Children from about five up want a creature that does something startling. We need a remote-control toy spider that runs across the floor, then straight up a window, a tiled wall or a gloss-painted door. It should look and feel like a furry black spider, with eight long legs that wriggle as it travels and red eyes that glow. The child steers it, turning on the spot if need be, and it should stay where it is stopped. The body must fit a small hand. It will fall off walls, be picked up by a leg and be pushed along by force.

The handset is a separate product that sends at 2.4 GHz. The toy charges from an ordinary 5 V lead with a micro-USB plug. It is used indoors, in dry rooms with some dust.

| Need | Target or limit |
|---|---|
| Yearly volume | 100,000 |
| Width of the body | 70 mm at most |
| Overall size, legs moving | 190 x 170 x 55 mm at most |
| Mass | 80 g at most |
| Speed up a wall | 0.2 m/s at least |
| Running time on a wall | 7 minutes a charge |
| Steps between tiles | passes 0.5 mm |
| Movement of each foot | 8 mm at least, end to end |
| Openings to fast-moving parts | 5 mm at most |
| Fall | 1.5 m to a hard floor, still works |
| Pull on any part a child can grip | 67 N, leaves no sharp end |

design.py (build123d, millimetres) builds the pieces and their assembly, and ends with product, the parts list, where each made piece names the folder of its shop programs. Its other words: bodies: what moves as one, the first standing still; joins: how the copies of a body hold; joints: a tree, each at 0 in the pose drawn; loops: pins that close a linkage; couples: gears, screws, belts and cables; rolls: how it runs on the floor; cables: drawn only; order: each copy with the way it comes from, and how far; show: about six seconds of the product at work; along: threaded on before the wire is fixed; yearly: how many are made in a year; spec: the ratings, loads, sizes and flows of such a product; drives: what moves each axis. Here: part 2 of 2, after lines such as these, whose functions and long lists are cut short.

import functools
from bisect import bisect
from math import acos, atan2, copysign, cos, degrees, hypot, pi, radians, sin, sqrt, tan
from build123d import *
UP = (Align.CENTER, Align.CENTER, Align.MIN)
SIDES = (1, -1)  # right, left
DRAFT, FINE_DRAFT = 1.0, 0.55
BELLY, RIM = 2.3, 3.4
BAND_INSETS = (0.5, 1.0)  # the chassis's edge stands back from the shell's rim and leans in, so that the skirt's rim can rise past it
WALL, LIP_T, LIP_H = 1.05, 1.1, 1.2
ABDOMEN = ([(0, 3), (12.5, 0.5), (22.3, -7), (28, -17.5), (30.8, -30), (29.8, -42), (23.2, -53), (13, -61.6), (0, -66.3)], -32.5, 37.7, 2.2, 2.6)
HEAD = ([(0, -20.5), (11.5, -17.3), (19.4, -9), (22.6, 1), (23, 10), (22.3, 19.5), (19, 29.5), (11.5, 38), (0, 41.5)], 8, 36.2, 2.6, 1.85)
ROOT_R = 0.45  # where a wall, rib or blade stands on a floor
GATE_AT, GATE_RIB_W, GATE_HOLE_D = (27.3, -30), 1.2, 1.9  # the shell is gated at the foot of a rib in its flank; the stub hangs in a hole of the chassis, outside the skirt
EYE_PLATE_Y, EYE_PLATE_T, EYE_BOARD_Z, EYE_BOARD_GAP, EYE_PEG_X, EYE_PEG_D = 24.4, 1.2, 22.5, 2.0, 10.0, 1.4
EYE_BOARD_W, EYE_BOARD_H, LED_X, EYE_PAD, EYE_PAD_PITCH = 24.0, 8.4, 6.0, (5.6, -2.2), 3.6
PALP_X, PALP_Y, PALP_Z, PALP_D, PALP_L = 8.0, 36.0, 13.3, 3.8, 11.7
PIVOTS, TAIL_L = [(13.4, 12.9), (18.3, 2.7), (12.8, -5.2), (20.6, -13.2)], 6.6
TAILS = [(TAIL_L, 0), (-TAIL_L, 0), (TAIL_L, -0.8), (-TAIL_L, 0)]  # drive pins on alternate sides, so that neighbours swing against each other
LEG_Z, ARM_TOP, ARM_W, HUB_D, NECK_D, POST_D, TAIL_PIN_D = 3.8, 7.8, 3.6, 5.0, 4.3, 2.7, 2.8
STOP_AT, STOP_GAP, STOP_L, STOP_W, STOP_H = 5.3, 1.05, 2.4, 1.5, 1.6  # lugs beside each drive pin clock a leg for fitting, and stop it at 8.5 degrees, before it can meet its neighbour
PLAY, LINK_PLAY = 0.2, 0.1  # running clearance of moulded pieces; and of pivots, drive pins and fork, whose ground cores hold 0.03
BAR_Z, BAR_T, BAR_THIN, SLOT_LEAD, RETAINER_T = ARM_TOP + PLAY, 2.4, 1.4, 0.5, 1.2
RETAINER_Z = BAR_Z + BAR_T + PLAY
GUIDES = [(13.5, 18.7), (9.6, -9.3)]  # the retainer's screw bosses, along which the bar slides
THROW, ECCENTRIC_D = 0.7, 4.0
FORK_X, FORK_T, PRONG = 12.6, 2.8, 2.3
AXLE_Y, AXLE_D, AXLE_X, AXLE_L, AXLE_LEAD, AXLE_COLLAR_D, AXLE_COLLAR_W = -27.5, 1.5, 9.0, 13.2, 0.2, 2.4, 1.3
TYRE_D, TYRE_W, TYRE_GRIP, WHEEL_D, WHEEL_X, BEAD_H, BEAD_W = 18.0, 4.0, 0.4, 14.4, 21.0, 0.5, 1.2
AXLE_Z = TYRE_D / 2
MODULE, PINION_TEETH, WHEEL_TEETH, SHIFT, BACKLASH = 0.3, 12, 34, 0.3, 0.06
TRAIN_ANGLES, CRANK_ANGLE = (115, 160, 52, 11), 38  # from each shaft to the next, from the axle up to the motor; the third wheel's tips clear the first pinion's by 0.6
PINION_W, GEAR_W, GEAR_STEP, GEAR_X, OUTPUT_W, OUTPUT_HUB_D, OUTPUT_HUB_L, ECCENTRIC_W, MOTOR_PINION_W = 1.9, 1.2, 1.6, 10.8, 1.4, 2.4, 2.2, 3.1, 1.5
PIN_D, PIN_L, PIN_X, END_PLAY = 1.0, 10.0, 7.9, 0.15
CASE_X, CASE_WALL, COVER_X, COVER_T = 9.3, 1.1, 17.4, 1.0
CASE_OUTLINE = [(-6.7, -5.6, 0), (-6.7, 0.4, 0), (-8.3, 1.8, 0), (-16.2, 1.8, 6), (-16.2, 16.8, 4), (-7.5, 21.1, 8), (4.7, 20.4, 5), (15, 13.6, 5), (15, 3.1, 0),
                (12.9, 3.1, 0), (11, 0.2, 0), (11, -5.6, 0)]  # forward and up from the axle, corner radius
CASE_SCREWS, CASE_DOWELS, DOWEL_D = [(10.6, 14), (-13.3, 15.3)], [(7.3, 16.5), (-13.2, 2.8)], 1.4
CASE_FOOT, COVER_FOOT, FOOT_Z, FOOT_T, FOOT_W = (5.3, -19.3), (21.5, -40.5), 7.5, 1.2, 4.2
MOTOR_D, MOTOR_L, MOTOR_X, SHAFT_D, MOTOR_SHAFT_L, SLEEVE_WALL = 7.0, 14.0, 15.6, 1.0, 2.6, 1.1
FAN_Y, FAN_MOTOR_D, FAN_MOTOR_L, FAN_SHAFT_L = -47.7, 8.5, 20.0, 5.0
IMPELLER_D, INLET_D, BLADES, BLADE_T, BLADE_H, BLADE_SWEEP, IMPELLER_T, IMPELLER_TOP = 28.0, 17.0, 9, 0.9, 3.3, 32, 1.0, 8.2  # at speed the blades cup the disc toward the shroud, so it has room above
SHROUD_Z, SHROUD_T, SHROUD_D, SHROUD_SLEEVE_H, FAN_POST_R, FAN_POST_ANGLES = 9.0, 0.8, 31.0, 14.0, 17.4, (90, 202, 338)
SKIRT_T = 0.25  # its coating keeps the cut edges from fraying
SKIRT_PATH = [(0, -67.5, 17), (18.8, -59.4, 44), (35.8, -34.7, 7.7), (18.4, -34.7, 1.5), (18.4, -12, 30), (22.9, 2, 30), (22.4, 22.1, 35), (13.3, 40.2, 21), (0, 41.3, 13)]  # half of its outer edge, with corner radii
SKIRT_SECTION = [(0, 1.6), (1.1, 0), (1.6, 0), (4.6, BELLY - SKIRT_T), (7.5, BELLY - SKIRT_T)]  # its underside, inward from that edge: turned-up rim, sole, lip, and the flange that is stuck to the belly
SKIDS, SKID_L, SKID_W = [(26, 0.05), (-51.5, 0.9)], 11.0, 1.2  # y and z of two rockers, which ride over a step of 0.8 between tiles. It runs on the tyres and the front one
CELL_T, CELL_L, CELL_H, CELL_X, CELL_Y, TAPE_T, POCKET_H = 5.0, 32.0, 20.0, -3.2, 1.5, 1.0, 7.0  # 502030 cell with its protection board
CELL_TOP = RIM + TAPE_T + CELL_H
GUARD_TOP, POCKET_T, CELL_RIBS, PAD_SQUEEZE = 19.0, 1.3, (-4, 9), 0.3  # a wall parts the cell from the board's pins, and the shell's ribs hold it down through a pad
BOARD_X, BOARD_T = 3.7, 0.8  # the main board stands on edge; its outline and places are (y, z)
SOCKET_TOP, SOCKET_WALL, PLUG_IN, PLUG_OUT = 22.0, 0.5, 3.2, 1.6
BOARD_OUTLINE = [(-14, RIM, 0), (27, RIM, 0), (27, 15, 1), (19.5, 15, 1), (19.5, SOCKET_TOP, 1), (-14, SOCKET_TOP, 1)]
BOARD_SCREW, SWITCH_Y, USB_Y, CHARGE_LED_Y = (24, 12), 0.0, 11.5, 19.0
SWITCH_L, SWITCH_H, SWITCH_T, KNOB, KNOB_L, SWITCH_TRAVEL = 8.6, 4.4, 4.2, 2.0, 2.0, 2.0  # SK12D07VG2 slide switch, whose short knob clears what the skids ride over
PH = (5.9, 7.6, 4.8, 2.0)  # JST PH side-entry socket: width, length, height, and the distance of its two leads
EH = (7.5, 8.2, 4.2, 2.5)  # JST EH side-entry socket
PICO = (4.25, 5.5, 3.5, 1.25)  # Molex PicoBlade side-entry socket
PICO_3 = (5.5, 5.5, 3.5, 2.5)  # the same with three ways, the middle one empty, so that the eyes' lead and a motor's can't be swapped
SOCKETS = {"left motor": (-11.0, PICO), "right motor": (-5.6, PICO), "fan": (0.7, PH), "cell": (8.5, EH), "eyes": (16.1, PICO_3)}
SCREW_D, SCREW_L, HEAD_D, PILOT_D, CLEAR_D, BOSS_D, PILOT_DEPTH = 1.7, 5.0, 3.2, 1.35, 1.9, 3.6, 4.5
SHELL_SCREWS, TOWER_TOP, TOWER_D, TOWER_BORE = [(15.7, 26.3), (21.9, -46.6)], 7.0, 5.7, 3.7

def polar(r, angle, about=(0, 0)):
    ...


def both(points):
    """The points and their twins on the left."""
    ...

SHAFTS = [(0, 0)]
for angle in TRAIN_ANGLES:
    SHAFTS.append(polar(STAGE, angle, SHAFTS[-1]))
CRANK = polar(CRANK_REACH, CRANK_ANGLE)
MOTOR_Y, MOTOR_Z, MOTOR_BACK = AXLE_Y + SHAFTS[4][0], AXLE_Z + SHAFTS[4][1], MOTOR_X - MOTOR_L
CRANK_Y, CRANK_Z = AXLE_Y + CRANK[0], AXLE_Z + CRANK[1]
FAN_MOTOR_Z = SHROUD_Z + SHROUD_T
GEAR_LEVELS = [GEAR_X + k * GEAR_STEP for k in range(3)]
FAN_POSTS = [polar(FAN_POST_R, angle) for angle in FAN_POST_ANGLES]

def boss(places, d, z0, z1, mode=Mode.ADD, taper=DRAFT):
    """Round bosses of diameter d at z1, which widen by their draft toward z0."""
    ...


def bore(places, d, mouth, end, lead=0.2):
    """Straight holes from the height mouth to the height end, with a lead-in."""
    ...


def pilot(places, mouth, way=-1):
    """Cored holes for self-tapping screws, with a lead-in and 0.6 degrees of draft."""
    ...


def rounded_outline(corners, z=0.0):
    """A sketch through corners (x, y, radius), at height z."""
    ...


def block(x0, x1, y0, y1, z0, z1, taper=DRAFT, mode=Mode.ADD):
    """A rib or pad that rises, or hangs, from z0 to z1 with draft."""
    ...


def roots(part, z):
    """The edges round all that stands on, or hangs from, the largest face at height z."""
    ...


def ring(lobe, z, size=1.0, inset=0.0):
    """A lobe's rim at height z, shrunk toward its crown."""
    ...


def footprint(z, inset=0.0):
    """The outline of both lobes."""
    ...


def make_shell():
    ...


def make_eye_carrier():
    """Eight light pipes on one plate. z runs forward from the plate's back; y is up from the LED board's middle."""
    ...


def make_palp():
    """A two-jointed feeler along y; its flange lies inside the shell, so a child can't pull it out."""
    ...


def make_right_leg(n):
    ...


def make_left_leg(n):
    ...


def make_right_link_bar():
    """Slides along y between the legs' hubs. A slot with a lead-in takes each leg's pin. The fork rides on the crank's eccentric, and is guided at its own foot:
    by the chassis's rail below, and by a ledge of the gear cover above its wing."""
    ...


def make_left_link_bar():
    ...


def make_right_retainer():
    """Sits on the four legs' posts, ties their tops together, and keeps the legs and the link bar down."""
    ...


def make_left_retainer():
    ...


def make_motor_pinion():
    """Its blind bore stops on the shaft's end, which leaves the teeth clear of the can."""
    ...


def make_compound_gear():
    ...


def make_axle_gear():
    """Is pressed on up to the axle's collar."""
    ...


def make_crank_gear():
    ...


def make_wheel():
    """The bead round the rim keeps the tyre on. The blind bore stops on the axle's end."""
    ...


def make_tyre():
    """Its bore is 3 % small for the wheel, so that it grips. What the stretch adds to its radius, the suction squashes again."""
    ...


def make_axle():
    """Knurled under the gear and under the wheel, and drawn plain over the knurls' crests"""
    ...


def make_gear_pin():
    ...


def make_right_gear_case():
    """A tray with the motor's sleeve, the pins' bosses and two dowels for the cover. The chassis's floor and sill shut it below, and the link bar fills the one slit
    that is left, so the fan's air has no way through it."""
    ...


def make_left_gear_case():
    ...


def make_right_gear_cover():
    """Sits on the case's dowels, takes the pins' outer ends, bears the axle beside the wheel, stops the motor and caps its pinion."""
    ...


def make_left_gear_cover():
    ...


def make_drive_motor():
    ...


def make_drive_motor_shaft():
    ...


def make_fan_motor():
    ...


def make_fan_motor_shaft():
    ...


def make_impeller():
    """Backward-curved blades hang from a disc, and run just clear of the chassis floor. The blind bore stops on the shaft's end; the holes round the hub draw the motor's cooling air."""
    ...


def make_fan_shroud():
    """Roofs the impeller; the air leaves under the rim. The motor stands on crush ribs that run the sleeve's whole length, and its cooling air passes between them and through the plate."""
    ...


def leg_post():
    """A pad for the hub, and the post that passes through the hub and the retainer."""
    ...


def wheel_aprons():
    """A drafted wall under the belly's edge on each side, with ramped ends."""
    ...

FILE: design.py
def shell_lip():
    """The lip that locates the shell, with a rounded root inside. It is broken at the legs and at the gate's rib."""
    outside, insides = footprint(RIM - 0.5, WALL + PLAY), [ring(lobe, RIM, inset=WALL + PLAY + LIP_T) for lobe in (ABDOMEN, HEAD)]
    with BuildPart() as part:
        extrude(outside, LIP_H + 0.5, dir=(0, 0, 1))
        for inside in insides:
            with BuildPart(mode=Mode.SUBTRACT) as hollow:
                extrude(inside, LIP_H + 1, dir=(0, 0, 1))
                fillet(hollow.edges().group_by(Axis.Z)[0], ROOT_R)
        with BuildSketch():
            with Locations((0, -2)):
                Rectangle(80, 39)
            with Locations(GATE_AT):
                Rectangle(10, GATE_RIB_W + 1)
        extrude(amount=RIM + LIP_H, mode=Mode.SUBTRACT)
    return part.part


def cell_pocket():
    """Holds the cell's two ends. Its tall side keeps the board's pins off the cell."""
    wide, long = CELL_T / 2 + PLAY, CELL_L / 2 + PLAY
    spread = (GUARD_TOP - RIM) * tan(radians(FINE_DRAFT))
    with BuildPart() as part:
        block(CELL_X - wide - POCKET_T, CELL_X + wide + POCKET_T, CELL_Y - long - POCKET_T, CELL_Y + long + POCKET_T, RIM, RIM + POCKET_H, FINE_DRAFT)
        block(CELL_X + wide - PLAY, CELL_X + wide + POCKET_T, CELL_Y - long + 2, CELL_Y + long + POCKET_T, RIM, GUARD_TOP, FINE_DRAFT)
        for z, grow in ((RIM, 0), (GUARD_TOP, spread)):
            with BuildSketch(Plane.XY.offset(z)), Locations((CELL_X, CELL_Y)):
                RectangleRounded(2 * (wide + grow), 2 * (long + grow), 1)
        loft(mode=Mode.SUBTRACT)
        block(CELL_X - CELL_T, CELL_X, CELL_Y - long + 4, CELL_Y + long - 4, RIM + POCKET_H, RIM, FINE_DRAFT, Mode.SUBTRACT)
    return part.part


def make_chassis():
    bands, post, apron = [[ring(lobe, z, inset=inset) for z, inset in zip((RIM, BELLY), BAND_INSETS)] for lobe in (ABDOMEN, HEAD)], leg_post(), wheel_aprons()
    lip, pocket = shell_lip(), cell_pocket()
    towers, fan_posts, feet = both(SHELL_SCREWS), [(x, y + FAN_Y) for x, y in FAN_POSTS], both([CASE_FOOT, COVER_FOOT])
    with BuildPart() as part:
        for band in bands:
            loft(band, ruled=True)
        add(apron)
        add(lip)
        # screw bosses
        boss(towers, TOWER_D, RIM, TOWER_TOP)
        boss(towers, TOWER_BORE, BELLY, TOWER_TOP - 1.2, Mode.SUBTRACT)
        bore(towers, CLEAR_D, TOWER_TOP, BELLY, 0)
        boss(both(GUIDES[:1]), BOSS_D + 1.1, RIM, BAR_Z)
        boss(both(GUIDES), BOSS_D, RIM, RETAINER_Z, taper=FINE_DRAFT)
        pilot(both(GUIDES), RETAINER_Z)
        for places, top in ((fan_posts, SHROUD_Z), (feet, FOOT_Z)):
            boss(places, BOSS_D - 0.1, RIM, top)
            pilot(places, top)
        # the legs turn on posts, so that no bore leaks into the suction chamber; a lug stands on each side of every drive pin
        with Locations(*both(PIVOTS)):
            add(post)
        with BuildSketch(Plane.XY.offset(RIM)):
            for (x, y), (dx, dy) in zip(both(PIVOTS), both(TAILS)):
                with Locations(Location((x, y), degrees(atan2(dy, dx)))), Locations(*[(STOP_AT, side * (ARM_W / 2 + STOP_GAP + STOP_W / 2)) for side in SIDES]):
                    Rectangle(STOP_L, STOP_W)
        extrude(amount=STOP_H)
        # for each gear case: a rib that takes its lower edge, a sill that shuts its front, and a rail under the link bar's fork
        front = AXLE_Y + CASE_OUTLINE[-1][0]
        for side in SIDES:
            block(side * (CASE_X - 1.25), side * (CASE_X - 0.1), AXLE_Y - 5, AXLE_Y + 4, RIM, RIM + 1.5)
            block(side * (CASE_X + CASE_WALL + 0.1), side * (COVER_X - 0.1), front - 1.25, front - 0.1, RIM, BAR_Z, FINE_DRAFT)
            block(side * (FORK_X + FORK_T - 1.2), side * (FORK_X + FORK_T), CRANK_Y - 4, front - 0.6, RIM, BAR_Z, FINE_DRAFT)
        # a post between the drive motors' backs keeps them in their seats
        block(-MOTOR_BACK, MOTOR_BACK, MOTOR_Y - 1.9, MOTOR_Y - 0.5, RIM, MOTOR_Z, 0.6)
        # the cell's pocket, whose tall walls have rounded roots
        add(pocket)
        fillet(roots(part, RIM).filter_by(lambda edge: pocket.distance_to(edge @ 0.5) < 0.01), ROOT_R)
        # the main board stands in a slotted post behind, and is screwed to a post in front
        rear = BOARD_OUTLINE[0][0]
        block(BOARD_X - 1.2, BOARD_X + BOARD_T + 1.2, rear - 1.2, rear + 1, RIM, RIM + 6, 0.6)
        block(BOARD_X - 0.15, BOARD_X + BOARD_T + 0.15, rear - 0.2, rear + 2, RIM + 6, RIM, 0.6, Mode.SUBTRACT)
        y, z = BOARD_SCREW
        block(BOARD_X - 5.2, BOARD_X + 0.08, y - 1.9, y + 1.9, RIM, z + 1.9, 0.55)
        with Locations(Plane((BOARD_X + 0.1, y, z), z_dir=(-1, 0, 0))):
            Cylinder(PILOT_D / 2, PILOT_DEPTH + 0.1, align=UP, mode=Mode.SUBTRACT)
        # openings: wheels, fan grille, switch knob, micro-USB socket, the charging lamp and the shell's gate
        with BuildSketch(Plane.XY.offset(BELLY)):
            with Locations((0, FAN_Y)):
                Circle(INLET_D / 2)
                Circle(INLET_D / 4 + 1.2, mode=Mode.SUBTRACT)
                Circle(INLET_D / 4)
                Circle(1.4, mode=Mode.SUBTRACT)
                with PolarLocations(0, 2, angular_range=180):
                    Rectangle(INLET_D + 1, 1.2, mode=Mode.SUBTRACT)
            with Locations(*both([(WHEEL_X + 0.1, AXLE_Y)])):
                RectangleRounded(TYRE_W + 0.9, 15.4, 0.6)
            with Locations((BOARD_X + BOARD_T + SWITCH_T / 2, SWITCH_Y)):
                RectangleRounded(KNOB + 0.6, KNOB + SWITCH_TRAVEL + 0.6, 0.3)
            with Locations((BOARD_X + BOARD_T + 1.35, USB_Y)):
                RectangleRounded(3.6, 8.6, 0.5)
            with Locations((BOARD_X + BOARD_T + 0.5, CHARGE_LED_Y)):
                Circle(0.6)
            with Locations(GATE_AT):
                Circle(GATE_HOLE_D / 2)
        extrude(amount=RIM - BELLY, mode=Mode.SUBTRACT)
        # skids
        with BuildSketch(Plane.YZ):
            for y, z in SKIDS:
                with BuildLine():
                    ThreePointArc((y - SKID_L / 2, BELLY), (y, z), (y + SKID_L / 2, BELLY))
                    Line((y + SKID_L / 2, BELLY), (y - SKID_L / 2, BELLY))
                make_face()
        extrude(amount=SKID_W / 2, both=True)
    return part.part


def skirt_edge():
    """The skirt's outer edge, at z = 0."""
    return rounded_outline(SKIRT_PATH + [(-x, y, radius) for x, y, radius in SKIRT_PATH[-2:0:-1]]).wire()


def skirt_sweep(section):
    """A section (inward, up) swept round the skirt's edge."""
    edge = skirt_edge()
    start, way = edge @ 0, edge % 0
    inward = Vector(0, 0, 1).cross(way)
    inward *= 1 if Face(edge).is_inside(start + inward) else -1
    with BuildPart() as part:
        with BuildSketch(Plane(start, x_dir=inward, z_dir=inward.cross(Vector(0, 0, 1)))):
            Polygon(*section, align=None)
        sweep(path=edge)
    return part.part


def skirt_back():
    """The upper side of the skirt's section."""
    ways = [(Vector(b) - Vector(a)).normalized() for a, b in zip(SKIRT_SECTION, SKIRT_SECTION[1:])]
    normals = [Vector(-way.Y, way.X) for way in ways]
    upper = [Vector(at) + (a + b) * (SKIRT_T / (1 + a.dot(b))) for at, a, b in zip(SKIRT_SECTION, normals[:1] + normals, normals + normals[-1:])]
    return [(p.X, p.Y) for p in upper]


def make_skirt():
    """The lip points outward, so the air outside lays it on the wall; it bears only the 0.4 N that lie on its own outer half, and its turned-up rim rides over seams, and folds where it meets the belly."""
    return skirt_sweep([*SKIRT_SECTION, *skirt_back()[::-1]])


# ---------------------------------------------------------------- electrics
def make_main_board():
    """x is the spider's y, and y its z."""
    outline = rounded_outline(BOARD_OUTLINE)
    with BuildPart() as part:
        extrude(outline, BOARD_T, dir=(0, 0, 1))
        bore([BOARD_SCREW], CLEAR_D, BOARD_T, 0, 0)
    return part.part


def make_eye_board():
    with BuildPart() as part:
        with BuildSketch():
            RectangleRounded(EYE_BOARD_W, EYE_BOARD_H, 1)
        extrude(amount=BOARD_T)
        bore([(0, 0)], CLEAR_D, BOARD_T, 0, 0)
        bore(both([(EYE_PEG_X, 0)]), EYE_PEG_D + PLAY, BOARD_T, 0, 0)
    return part.part


def make_cell():
    with BuildPart() as part:
        Box(CELL_T, CELL_L, CELL_H, align=UP)
        fillet(part.edges().filter_by(Axis.Z), 1.5)
    return part.part


def make_cell_tape():
    with BuildPart() as part:
        with BuildSketch():
            RectangleRounded(CELL_T - 1, CELL_L - 4, 1)
        extrude(amount=TAPE_T)
    return part.part


def make_socket(size):
    """Lies on the board at z = 0, its mouth at y = 0, with a keyway in its roof."""
    width, length, height, _ = size
    at_mouth = (Align.CENTER, Align.MAX, Align.MIN)
    with BuildPart() as part:
        Box(width, length, height, align=at_mouth)
        with Locations((0, 0, SOCKET_WALL)):
            Box(width - 2 * SOCKET_WALL, PLUG_IN, height - 2 * SOCKET_WALL, align=at_mouth, mode=Mode.SUBTRACT)
            Box(1.1, PLUG_IN, height, align=at_mouth, mode=Mode.SUBTRACT)
    return part.part


def make_plug(size):
    width, _, height, _ = size
    with BuildPart() as part:
        with Locations((0, PLUG_OUT, SOCKET_WALL)):
            Box(width - 2 * SOCKET_WALL + 0.04, PLUG_IN + PLUG_OUT, height - 2 * SOCKET_WALL, align=(Align.CENTER, Align.MAX, Align.MIN))
            Box(1, PLUG_IN + PLUG_OUT, height - SOCKET_WALL, align=(Align.CENTER, Align.MAX, Align.MIN))
            Box(width - 0.2, 0.8, height - 2 * SOCKET_WALL, align=(Align.CENTER, Align.MAX, Align.MIN))
    return part.part


def make_switch():
    """Lies on the board at z = 0; the knob comes out at y = 0."""
    with BuildPart() as part:
        Box(SWITCH_L, SWITCH_H, SWITCH_T, align=(Align.CENTER, Align.MIN, Align.MIN))
        with Locations((0, 0, SWITCH_T / 2)):
            Box(KNOB + SWITCH_TRAVEL, 1, KNOB + 0.1, align=(Align.CENTER, Align.MIN, Align.CENTER), mode=Mode.SUBTRACT)
        with Locations((0, 0.5, SWITCH_T / 2)):
            Box(KNOB + SWITCH_TRAVEL + 2, 2.1, KNOB + 0.7, align=(Align.CENTER, Align.MIN, Align.CENTER), mode=Mode.SUBTRACT)
    return part.part


def make_switch_knob():
    with BuildPart() as part:
        with Locations((0, 0.55, SWITCH_T / 2)):
            Box(KNOB, KNOB_L + 0.55, KNOB, align=(Align.CENTER, Align.MAX, Align.CENTER))
            Box(KNOB + 2, 2, KNOB + 0.6, align=(Align.CENTER, Align.MIN, Align.CENTER))
    return part.part


def make_screw():
    r = SCREW_D / 2
    with BuildPart() as part:
        with BuildSketch(Plane.XZ):
            Polygon((0, -SCREW_L), (0.15, -SCREW_L), (r, 1.36 - SCREW_L), (r, 0), (HEAD_D / 2, 0), (HEAD_D / 2, 0.8), (1.1, 1.4), (0, 1.4), align=None)
        revolve(axis=Axis.Z)
        with BuildSketch(Plane.XY.offset(1.4)):
            Rectangle(1.7, 0.4)
            Rectangle(0.4, 1.7)
        extrude(amount=-0.8, mode=Mode.SUBTRACT)
    return part.part


# ---------------------------------------------------------------- places
def meshed(turn, count, way, other):
    """How far a gear of other teeth is turned, when it lies in the direction way from one of count teeth that is turned by turn."""
    return way + 180 - (0.5 - (way - turn) * count / 360) * 360 / other


TURNS = [meshed(90, WHEEL_TEETH, CRANK_ANGLE + 180, WHEEL_TEETH)]  # the eccentrics stand upright: mid stroke
for angle in TRAIN_ANGLES:
    TURNS.append(meshed(TURNS[-1], WHEEL_TEETH, angle, PINION_TEETH))


def spot(side, shaft, x):
    return [side * x, AXLE_Y + shaft[0], AXLE_Z + shaft[1]]


def on_shaft(side, shaft, x, turn=0.0):
    """A piece on a gearbox shaft, its z outward."""
    return Plane(spot(side, shaft, x), x_dir=(0, *polar(1, turn)), z_dir=(side, 0, 0)).location


def on_board(y, z):
    return Plane((BOARD_X + BOARD_T, y, z), x_dir=(0, 1, 0), z_dir=(1, 0, 0)).location


def facing(at, way):
    return Plane(at, z_dir=way).location


GEARBOX = Plane(spot(1, (0, 0), 0), x_dir=(0, 1, 0), z_dir=(1, 0, 0)).location
FACE = Plane((0, EYE_PLATE_Y, EYE_BOARD_Z), x_dir=(-1, 0, 0), z_dir=(0, 1, 0)).location
FAN = Pos(0, FAN_Y)
EYE_BOARD_Y = EYE_PLATE_Y - EYE_BOARD_GAP - BOARD_T
SCREWS = {
    "cover": [on_shaft(side, at, COVER_X + COVER_T) for side in SIDES for at in CASE_SCREWS],
    "fan": [FAN * Pos(x, y, FAN_MOTOR_Z) for x, y in FAN_POSTS],
    "retainer": [Pos(x, y, RETAINER_Z + RETAINER_T) for x, y in both(GUIDES)],
    "foot": [Pos(x, y, FOOT_Z + FOOT_T) for x, y in both([CASE_FOOT, COVER_FOOT])],
    "board": [on_board(*BOARD_SCREW)],
    "eyes": [facing((0, EYE_BOARD_Y, EYE_BOARD_Z), (0, -1, 0))],
    "shell": [facing((x, y, TOWER_TOP - 1.2), (0, 0, -1)) for x, y in both(SHELL_SCREWS)],
}

if __name__ == "__main__":
    palp, gear, pinion, axle_gear, crank = make_palp(), make_compound_gear(), make_motor_pinion(), make_axle_gear(), make_crank_gear()
    wheel, tyre, axle, gear_pin, screw = make_wheel(), make_tyre(), make_axle(), make_gear_pin(), make_screw()
    motor, shaft, tape, pivots = make_drive_motor(), make_drive_motor_shaft(), make_cell_tape(), both(PIVOTS)
    assembly = Compound(children=[
        Pos() * make_chassis(),  # Chassis-1
        Pos() * make_shell(),  # Shell-1
        Pos() * make_skirt(),  # Skirt-1
        FACE * make_eye_carrier(),  # Eye carrier-1
        FACE * Pos(0, 0, EYE_BOARD_Y - EYE_PLATE_Y) * make_eye_board(),  # Eye board-1
        *[Pos(side * PALP_X, PALP_Y, PALP_Z) * palp for side in SIDES],  # Palp
        Pos(*pivots[0]) * make_right_leg(0),  # Right leg 1-1
        Pos(*pivots[1]) * make_right_leg(1),  # Right leg 2-1
        Pos(*pivots[2]) * make_right_leg(2),  # Right leg 3-1
        Pos(*pivots[3]) * make_right_leg(3),  # Right leg 4-1
        Pos(*pivots[4]) * make_left_leg(0),  # Left leg 1-1
        Pos(*pivots[5]) * make_left_leg(1),  # Left leg 2-1
        Pos(*pivots[6]) * make_left_leg(2),  # Left leg 3-1
        Pos(*pivots[7]) * make_left_leg(3),  # Left leg 4-1
        Pos() * make_right_link_bar(),  # Right link bar-1
        Pos() * make_left_link_bar(),  # Left link bar-1
        Pos() * make_right_retainer(),  # Right retainer-1
        Pos() * make_left_retainer(),  # Left retainer-1
        GEARBOX * make_right_gear_case(),  # Right gear case-1
        GEARBOX * make_left_gear_case(),  # Left gear case-1
        GEARBOX * make_right_gear_cover(),  # Right gear cover-1
        GEARBOX * make_left_gear_cover(),  # Left gear cover-1
        *[on_shaft(side, SHAFTS[4], MOTOR_X) * motor for side in SIDES],  # Drive motor
        *[on_shaft(side, SHAFTS[4], MOTOR_X) * shaft for side in SIDES],  # Drive motor shaft
        *[on_shaft(side, SHAFTS[4], MOTOR_X + END_PLAY, TURNS[4]) * pinion for side in SIDES],  # Motor pinion
        *[on_shaft(side, SHAFTS[k + 1], GEAR_LEVELS[k], TURNS[k + 1]) * gear for side in SIDES for k in range(3)],  # Compound gear
        *[on_shaft(side, at, PIN_X) * gear_pin for side in SIDES for at in [*SHAFTS[1:4], CRANK]],  # Gear pin
        *[on_shaft(side, SHAFTS[0], GEAR_X + 0.1, TURNS[0]) * axle_gear for side in SIDES],  # Axle gear
        *[on_shaft(side, CRANK, GEAR_X + 0.1, side * 90) * crank for side in SIDES],  # Crank gear
        *[on_shaft(side, SHAFTS[0], AXLE_X) * axle for side in SIDES],  # Axle
        *[on_shaft(side, SHAFTS[0], WHEEL_X) * wheel for side in SIDES],  # Wheel
        *[on_shaft(side, SHAFTS[0], WHEEL_X) * tyre for side in SIDES],  # Tyre
        FAN * make_fan_shroud(),  # Fan shroud-1
        FAN * make_impeller(),  # Impeller-1
        facing((0, FAN_Y, FAN_MOTOR_Z), (0, 0, -1)) * make_fan_motor(),  # Fan motor-1
        facing((0, FAN_Y, FAN_MOTOR_Z), (0, 0, -1)) * make_fan_motor_shaft(),  # Fan motor shaft-1
        *[Pos(CELL_X, CELL_Y, z) * tape for z in (RIM, CELL_TOP)],  # Cell tape
        Pos(CELL_X, CELL_Y, RIM + TAPE_T) * make_cell(),  # Cell-1
        on_board(0, 0) * Pos(0, 0, -BOARD_T) * make_main_board(),  # Main board-1
        on_board(SWITCH_Y, RIM + 0.1) * make_switch(),  # Switch-1
        on_board(SWITCH_Y + SWITCH_TRAVEL / 2, RIM + 0.1) * make_switch_knob(),  # Switch knob-1
        on_board(SOCKETS["cell"][0], SOCKET_TOP) * make_socket(EH),  # Cell socket-1
        on_board(SOCKETS["cell"][0], SOCKET_TOP) * make_plug(EH),  # Cell plug-1
        on_board(SOCKETS["fan"][0], SOCKET_TOP) * make_socket(PH),  # Fan socket-1
        on_board(SOCKETS["fan"][0], SOCKET_TOP) * make_plug(PH),  # Fan plug-1
        on_board(SOCKETS["eyes"][0], SOCKET_TOP) * make_socket(PICO_3),  # Eye socket-1
        on_board(SOCKETS["eyes"][0], SOCKET_TOP) * make_plug(PICO_3),  # Eye plug-1
        *[on_board(y, SOCKET_TOP) * make_socket(PICO) for y, size in SOCKETS.values() if size == PICO],  # Small socket
        *[on_board(y, SOCKET_TOP) * make_plug(PICO) for y, size in SOCKETS.values() if size == PICO],  # Small plug
        *[place * screw for places in SCREWS.values() for place in places],  # Screw
    ])


# ---------------------------------------------------------------- the product
def made(name, material, finish, **more):
    return {name: {"folder": name.lower().replace(" ", "_"), "material": material, "finish": finish, **more}}


def copies(name, first, last):
    return [f"{name}-{k}" for k in range(first, last + 1)]


def screws(use):
    first = sum(len(SCREWS[u]) for u in list(SCREWS)[:list(SCREWS).index(use)]) + 1
    return copies("Screw", first, first + len(SCREWS[use]) - 1)


def put(what, way=None, travel=30):
    return {"put": [what] if isinstance(what, str) else what, **({"from": way, "travel": travel} if way else {})}


FLOCK = "#303231 paint"
BLACK, POM = "#151515 plastic", "acetal (POM)"
X, Y, Z, LEFT, BACK, DOWN = [1, 0, 0], [0, 1, 0], [0, 0, 1], [-1, 0, 0], [0, -1, 0], [0, 0, -1]
DRIVE_MOTOR, FAN_MOTOR, SWITCH = "coreless motor 7 x 14 with knurled shaft, 3.7 V 0.7 W, 22000 rpm", "coreless motor 8.5 x 20 with knurled shaft, 3.7 V 5.5 W, 35000 rpm", "slide switch SK12D07VG2 0.3 A"

pieces = {
    **made("Chassis", "ABS", BLACK), **made("Shell", "ABS", FLOCK, inside=BLACK), **made("Skirt", "fabric", "black fabric"),
    **made("Eye carrier", "PC", "#e81c1c plastic"), **made("Palp", "ABS", "#383838 plastic"),
    **made("Main board", "FR4", "green plastic"), **made("Eye board", "FR4", "green plastic"),
    **made("Motor pinion", POM, "white plastic"), **made("Compound gear", POM, "white plastic"), **made("Axle gear", POM, "white plastic"), **made("Crank gear", POM, "white plastic"),
    **made("Axle", "stainless steel 304", "stainless steel"), **made("Wheel", POM, BLACK), **made("Tyre", "silicone", "black rubber"),
    **made("Fan shroud", "PA6", BLACK), **made("Impeller", POM, "white plastic"), **made("Cell tape", "foam", "grey foam"),
    "Drive motor": {"bought": DRIVE_MOTOR, "finish": "steel", "grams": 2.3}, "Drive motor shaft": {"bought": DRIVE_MOTOR, "finish": "steel", "grams": 0.09},
    "Fan motor": {"bought": FAN_MOTOR, "finish": "steel", "grams": 4.7}, "Fan motor shaft": {"bought": FAN_MOTOR, "finish": "steel", "grams": 0.14},
    "Cell": {"bought": "lithium-polymer cell 502030, 3.7 V 250 mAh 15C, with protection board (voltage limits, 3 A trip, thermistor cut-off)", "finish": "aluminium", "grams": 6},
    "Switch": {"bought": SWITCH, "finish": "steel", "grams": 0.3}, "Switch knob": {"bought": SWITCH, "finish": BLACK, "grams": 0.03},
    "Cell socket": {"bought": "JST EH socket S2B-EH, 3 A", "finish": "white plastic", "grams": 0.2}, "Cell plug": {"bought": "JST EH plug EHR-2, 3 A", "finish": "white plastic", "grams": 0.1},
    "Fan socket": {"bought": "JST PH socket S2B-PH-K, 2 A", "finish": "white plastic", "grams": 0.15}, "Fan plug": {"bought": "JST PH plug PHR-2, 2 A", "finish": "white plastic", "grams": 0.08},
    "Small socket": {"bought": "Molex PicoBlade socket 53048-0210, 1 A", "finish": "white plastic", "grams": 0.07},
    "Small plug": {"bought": "Molex PicoBlade plug 51021-0200, 1 A", "finish": "white plastic", "grams": 0.03},
    "Eye socket": {"bought": "Molex PicoBlade socket 53048-0310, three ways, 1 A", "finish": "white plastic", "grams": 0.09},
    "Eye plug": {"bought": "Molex PicoBlade plug 51021-0300, three ways, 1 A", "finish": "white plastic", "grams": 0.04},
    "Gear pin": {"bought": "ISO2338 1x10"}, "Screw": {"bought": "TAPPING 1.7x5"},
}
sockets, plugs = ([f"Cell {kind}-1", f"Fan {kind}-1", f"Eye {kind}-1", *copies(f"Small {kind}", 1, 2)] for kind in ("socket", "plug"))
bodies = {"chassis": ["Chassis-1"], "fan": ["Impeller-1", "Fan motor shaft-1"], "switch": ["Switch knob-1"]}
joints = [
    {"name": "fan", "type": "hinge", "on": "chassis", "moves": "fan", "at": [0, FAN_Y, FAN_MOTOR_Z], "axis": Z},
    {"name": "switch", "type": "slide", "on": "chassis", "moves": "switch", "at": [BOARD_X + BOARD_T + SWITCH_T / 2, SWITCH_Y, RIM + 1.6], "axis": Y, "range": [-SWITCH_TRAVEL, 0], "holds_by": ["Switch knob-1", "Switch-1"]},
]
joins = [
    ["Skirt-1", "Chassis-1", "glue"], ["Cell tape-1", "Chassis-1", "glue"], ["Cell-1", "Cell tape-1", "glue"], ["Cell tape-2", "Cell-1", "glue"],  # skirt and tapes are self-adhesive
    ["Eye carrier-1", "Shell-1", "glue"], ["Palp-1", "Shell-1", "glue"], ["Palp-2", "Shell-1", "glue"],
    ["Fan motor-1", "Fan shroud-1", "press"], ["Impeller-1", "Fan motor shaft-1", "press"],
    *[[copy, "Main board-1", "solder"] for copy in ["Switch-1", *sockets]],
    *[[plug, socket, "press"] for plug, socket in zip(plugs, sockets)],  # friction locks, which pull out by hand
]
couples, loops, gearboxes = [], [], []
drives = [{"joint": "fan", "by": ["Fan motor-1", "Fan motor shaft-1"], "rated": 0.001, "peak": 0.003, "speed": 210000}]
for k, (side, hand) in enumerate(zip(SIDES, ("Right", "Left")), 1):
    name, out, inward = hand.lower(), [side, 0, 0], [-side, 0, 0]
    gears, pins = copies("Compound gear", 3 * k - 2, 3 * k), copies("Gear pin", 4 * k - 3, 4 * k)
    train = [f"{name} wheel", f"{name} third gear", f"{name} second gear", f"{name} first gear", f"{name} motor"]
    meshing = [f"Axle gear-{k}", *gears, f"Motor pinion-{k}"]
    for kind, material in (("link bar", POM), ("retainer", "ABS"), ("gear case", "ABS"), ("gear cover", "ABS")):
        pieces |= made(f"{hand} {kind}", material, BLACK)
    bodies |= {body: [copy] for body, copy in zip(train, meshing)} | {f"{name} crank": [f"Crank gear-{k}"], f"{name} bar": [f"{hand} link bar-1"]}
    bodies[train[0]] += [f"Axle-{k}", f"Wheel-{k}", f"Tyre-{k}"]
    bodies[train[4]] += [f"Drive motor shaft-{k}"]
    for body, at, x in zip([*train, f"{name} crank"], [*SHAFTS, CRANK], [GEAR_X + 4, *(level + 1.5 for level in GEAR_LEVELS), MOTOR_X, GEAR_X + 2]):
        joints.append({"name": body, "type": "hinge", "on": "chassis", "moves": body, "at": spot(side, at, x), "axis": X})
    couples += [{"follows": train[n + 1], "drive": train[n], "ratio": -WHEEL_TEETH / PINION_TEETH, "between": [meshing[n + 1], meshing[n]]} for n in range(4)]
    couples.append({"follows": f"{name} crank", "drive": train[0], "ratio": -1, "between": [f"Crank gear-{k}", meshing[0]]})
    joints.append({"name": f"{name} bar", "type": "slide", "on": "chassis", "moves": f"{name} bar", "at": [side * GUIDES[0][0], GUIDES[0][1], BAR_Z + BAR_T / 2], "axis": Y})
    loops.append({"between": [f"{name} bar", f"{name} crank"], "type": "slot", "at": spot(side, (CRANK[0], CRANK[1] + side * THROW), FORK_X + FORK_T / 2), "axis": X, "along": Z})
    for n, ((x, y), (dx, dy)) in enumerate(zip(PIVOTS, TAILS), 1):
        leg = f"{name} leg {n}"
        pieces |= made(f"{hand} leg {n}", "PA6", FLOCK, inside=BLACK)
        bodies[leg] = [f"{hand} leg {n}-1"]
        joints.append({"name": leg, "type": "hinge", "on": "chassis", "moves": leg, "at": [side * x, y, ARM_TOP], "axis": Z})
        loops.append({"between": [f"{name} bar", leg], "type": "slot", "at": [side * (x + dx), y + dy, BAR_Z + BAR_T / 2], "axis": Z, "along": X})
    joins += [[one, f"{hand} gear case-1", "press"] for one in pins]
    joins += [[f"Drive motor-{k}", f"{hand} gear case-1", "press"], [f"Motor pinion-{k}", f"Drive motor shaft-{k}", "press"],
              [f"Axle gear-{k}", f"Axle-{k}", "press"], [f"Wheel-{k}", f"Axle-{k}", "press"], [f"Tyre-{k}", f"Wheel-{k}", "press"]]  # the tyre is stretched over its bead
    # 0.12 mN m at 17,500 rpm and 0.55 mN m stalled, through 64.4:1 at 65 %. Climbing asks 4.5 mN m of each wheel, and the tyre slips at 8 to 12.
    drives.append({"joint": train[0], "by": [f"Drive motor-{k}", f"Drive motor shaft-{k}"], "rated": 0.005, "peak": 0.022, "speed": 1630})
    gearboxes += [
        {"group": f"{name} motor unit", "steps": [put([f"Drive motor-{k}", f"Drive motor shaft-{k}"]), put(f"Motor pinion-{k}", out, 5)]},
        {"group": f"{name} axle unit", "steps": [put(f"Axle-{k}"), put(f"Axle gear-{k}", inward, 10)]},
        {"group": f"{name} wheel unit", "steps": [put(f"Wheel-{k}"), put(f"Tyre-{k}", out, 6)]},
        {"group": f"{name} gearbox", "steps": [
            put(f"{hand} gear case-1"), put(pins, out, 12), put(f"@{name} axle unit", out, 12), put(f"Crank gear-{k}", out, 12), *[put(one, out, 12) for one in gears],
            put(f"{hand} gear cover-1", out, 12), put(screws("cover")[2 * k - 2:2 * k], out, 8), put(f"@{name} motor unit", inward, 15), put(f"@{name} wheel unit", out, 8)]},
    ]


def lead(d, socket, *route):
    """A red and a black wire side by side, from the plug in that socket. route: (place, direction, step from the pair's middle to the red wire)."""
    y, (_, _, height, pitch) = SOCKETS[socket]
    route = [((BOARD_X + BOARD_T + height / 2, y, SOCKET_TOP + PLUG_OUT), Z, (0, pitch / 2, 0)), *route]
    return [{"d": d, "finish": f"{colour} rubber", "through": [["chassis", list(Vector(at) + Vector(step) * way), list(along)] for at, along, step in route]} for colour, way in (("red", 1), ("black", -1))]


# Rails: the cell gives 3.7 V, 1.8 A on a wall and 2.75 A at most, with the fan at its limit and both wheels stalled; it trips at 3 A. Q1, worked by the slide switch, cuts it from
# everything but the charger, and stays off while a charging lead is in. USB gives 5 V, 0.2 A to the charger U4; the lamp D2, 2 mA, shows charging (through Q4) and on. Cell: JST EH lead to J1.
# U5 gives 3.3 V, 45 mA to controller U1, radio U2, amplifier U6 and the eyes.
# Fan motor, 1.5 A: low-side switch Q2 with a 3 A flywheel diode, JST PH lead from J2. Blocked, it would draw 4.5 A, which is its peak torque; so U1 reads the shunt R7 through the amplifier U6,
# starts the fan from a quarter duty over half a second, holds it to 1.9 A, and switches it off 1 ms after a jam or after a second at the limit.
# Drive motors, 0.11 A each on a wall and 0.4 A stalled: bridges of U3, PicoBlade leads from J3 (right) and J4 (left).
# Eyes, 14 mA: low-side switch Q3, three-way PicoBlade lead from J5, with a loop of slack to lift the shell. There are no brakes, encoders or other sensors.
# The cell's and the fan's leads are AWG 26, and the others AWG 32. Dots of hot melt, which hold them down and relieve the eye board's pads, are left out
cables = [
    *lead(0.55, "right motor", ((3.7, -5.6, 26.1), LEFT, (0, 0.5, 0)), ((0.6, -8.8, 26.1), BACK, (-0.35, 0, 0)),
          ((-0.7, MOTOR_Y + 3.3, MOTOR_Z + 1.4), BACK, (0, 0, 0.6)), ((MOTOR_BACK, MOTOR_Y + 1, MOTOR_Z + 1.4), X, (0, 0, 0.6))),
    *lead(0.55, "left motor", ((6.2, -13.9, 26.3), BACK, (0, 0, 0.45)),
          ((0.7, MOTOR_Y + 3.3, MOTOR_Z - 1.4), BACK, (0, 0, 0.6)), ((-MOTOR_BACK, MOTOR_Y + 1, MOTOR_Z - 1.4), LEFT, (0, 0, 0.6))),
    *lead(1.0, "fan", ((6.6, -3.8, 27.6), BACK, (-0.5, 0, 0.3)), ((6.2, -9, 27.3), BACK, (-0.55, 0, 0)), ((6.1, -14, 27.8), (-0.1, -1, 0.2), (-0.55, 0, 0)),
          ((3, -26, 31), (-0.25, -1, 0.2), (-0.55, 0, 0)), ((0, FAN_Y + 6.3, 33.9), BACK, (-1.2, 0, 0)), ((0, FAN_Y + 2.2, FAN_MOTOR_Z + FAN_MOTOR_L), DOWN, (-1.5, 0, 0))),
    *lead(1.0, "cell", ((3.3, 4.9, 28.2), (-0.6, -0.8, 0), (-0.45, 0.35, 0.15)), ((0.9, -1.5, 28.3), (-0.1, -1, 0), (-0.55, 0, 0)), ((0.4, -7, 28.2), (-0.1, -1, 0), (-0.55, 0, 0)),
          ((-2.6, -14.3, 27.2), (-0.25, -1, -0.3), (-0.55, 0, 0)), ((-3.4, -18.5, 22.6), DOWN, (-0.7, 0, 0)), ((CELL_X, CELL_Y - CELL_L / 2, 18.6), Y, (-0.9, 0, 0))),
    *lead(0.55, "eyes", ((3, 15.8, 27), LEFT, (0, 0.8, 0)), ((-6, 14, 27.5), LEFT, (0, 0.4, 0)), ((-11.5, 8, 26), BACK, (-0.4, 0, 0)), ((-12, 3, 21), DOWN, (-0.4, 0, 0)),
          ((-12.3, 8, 16.5), Y, (0, 0, -0.4)), ((-12.3, 16, 19.5), Y, (0.4, 0, 0)), ((-7.8, 19, EYE_BOARD_Z + EYE_PAD[1]), X, (1.7, -0.2, 0)),
          ((-EYE_PAD[0], EYE_BOARD_Y, EYE_BOARD_Z + EYE_PAD[1]), Y, (EYE_PAD_PITCH / 2, 0, 0))),
]

product = {
    "name": "Remote-control wall-climbing toy spider",
    "yearly": 100000,
    "pieces": pieces,
    "bodies": bodies,
    "joins": joins,
    "joints": joints,
    "couples": couples,
    "loops": loops,
    "drives": drives,
    "cables": cables,
    "rolls": {"along": Y, "wheels": [["right wheel", "Tyre-1"], ["left wheel", "Tyre-2"]]},
    "order": [
        *gearboxes,
        {"group": "fan unit", "steps": [put("Fan shroud-1"), put(["Fan motor-1", "Fan motor shaft-1"], Z, 15), put("Impeller-1", DOWN, 8)]},
        {"group": "board unit", "steps": [put("Main board-1"), put(["Switch-1", "Switch knob-1"], X, 8), put(sockets, X, 8)]},
        {"group": "eye unit", "steps": [put("Eye carrier-1"), put("Eye board-1", BACK, 6), put(screws("eyes"), BACK, 8)]},
        {"group": "shell unit", "steps": [put("Shell-1"), {"put": ["Palp-1", "Palp-2"], "path": [[0, -16, 0], [0, 0, -20]]}, {"put": ["@eye unit"], "path": [[0, -9, 0], [0, 0, -30]]}]},
        put("Chassis-1"), put("@fan unit", Z, 15), put(screws("fan"), Z, 25),
        put([f"{hand} leg {n}-1" for hand in ("Right", "Left") for n in range(1, 5)], Z, 30),
        put(["Right link bar-1", "Left link bar-1"], Z, 30), put(["Right retainer-1", "Left retainer-1"], Z, 30), put(screws("retainer"), Z, 30),
        put("@board unit", Z, 20), put(screws("board"), X, 8),
        put("@right gearbox", Z, 40), put("@left gearbox", Z, 40), put(screws("foot"), Z, 30),
        put("Cell tape-1", Z, 25), put("Cell-1", Z, 25), put("Cell tape-2", Z, 10), put(plugs, Z, 10),
        put("@shell unit", Z, 50), put(screws("shell"), DOWN, 12), put("Skirt-1", DOWN, 6),
    ],
    "show": [
        {"light": True, "seconds": 0.5},
        {"move": {"fan": 3600}, "seconds": 1, "steady": True},
        {"move": {"roll": 170, "fan": 14400}, "seconds": 3, "steady": True},
        {"move": {"roll": 57, "fan": 21600}, "seconds": 2, "steady": True},
    ],
    "spec": {"size": [164, 143, 46], "grams": 60, "volts": 3.7, "watts": 7, "run_hours": 0.12},
}
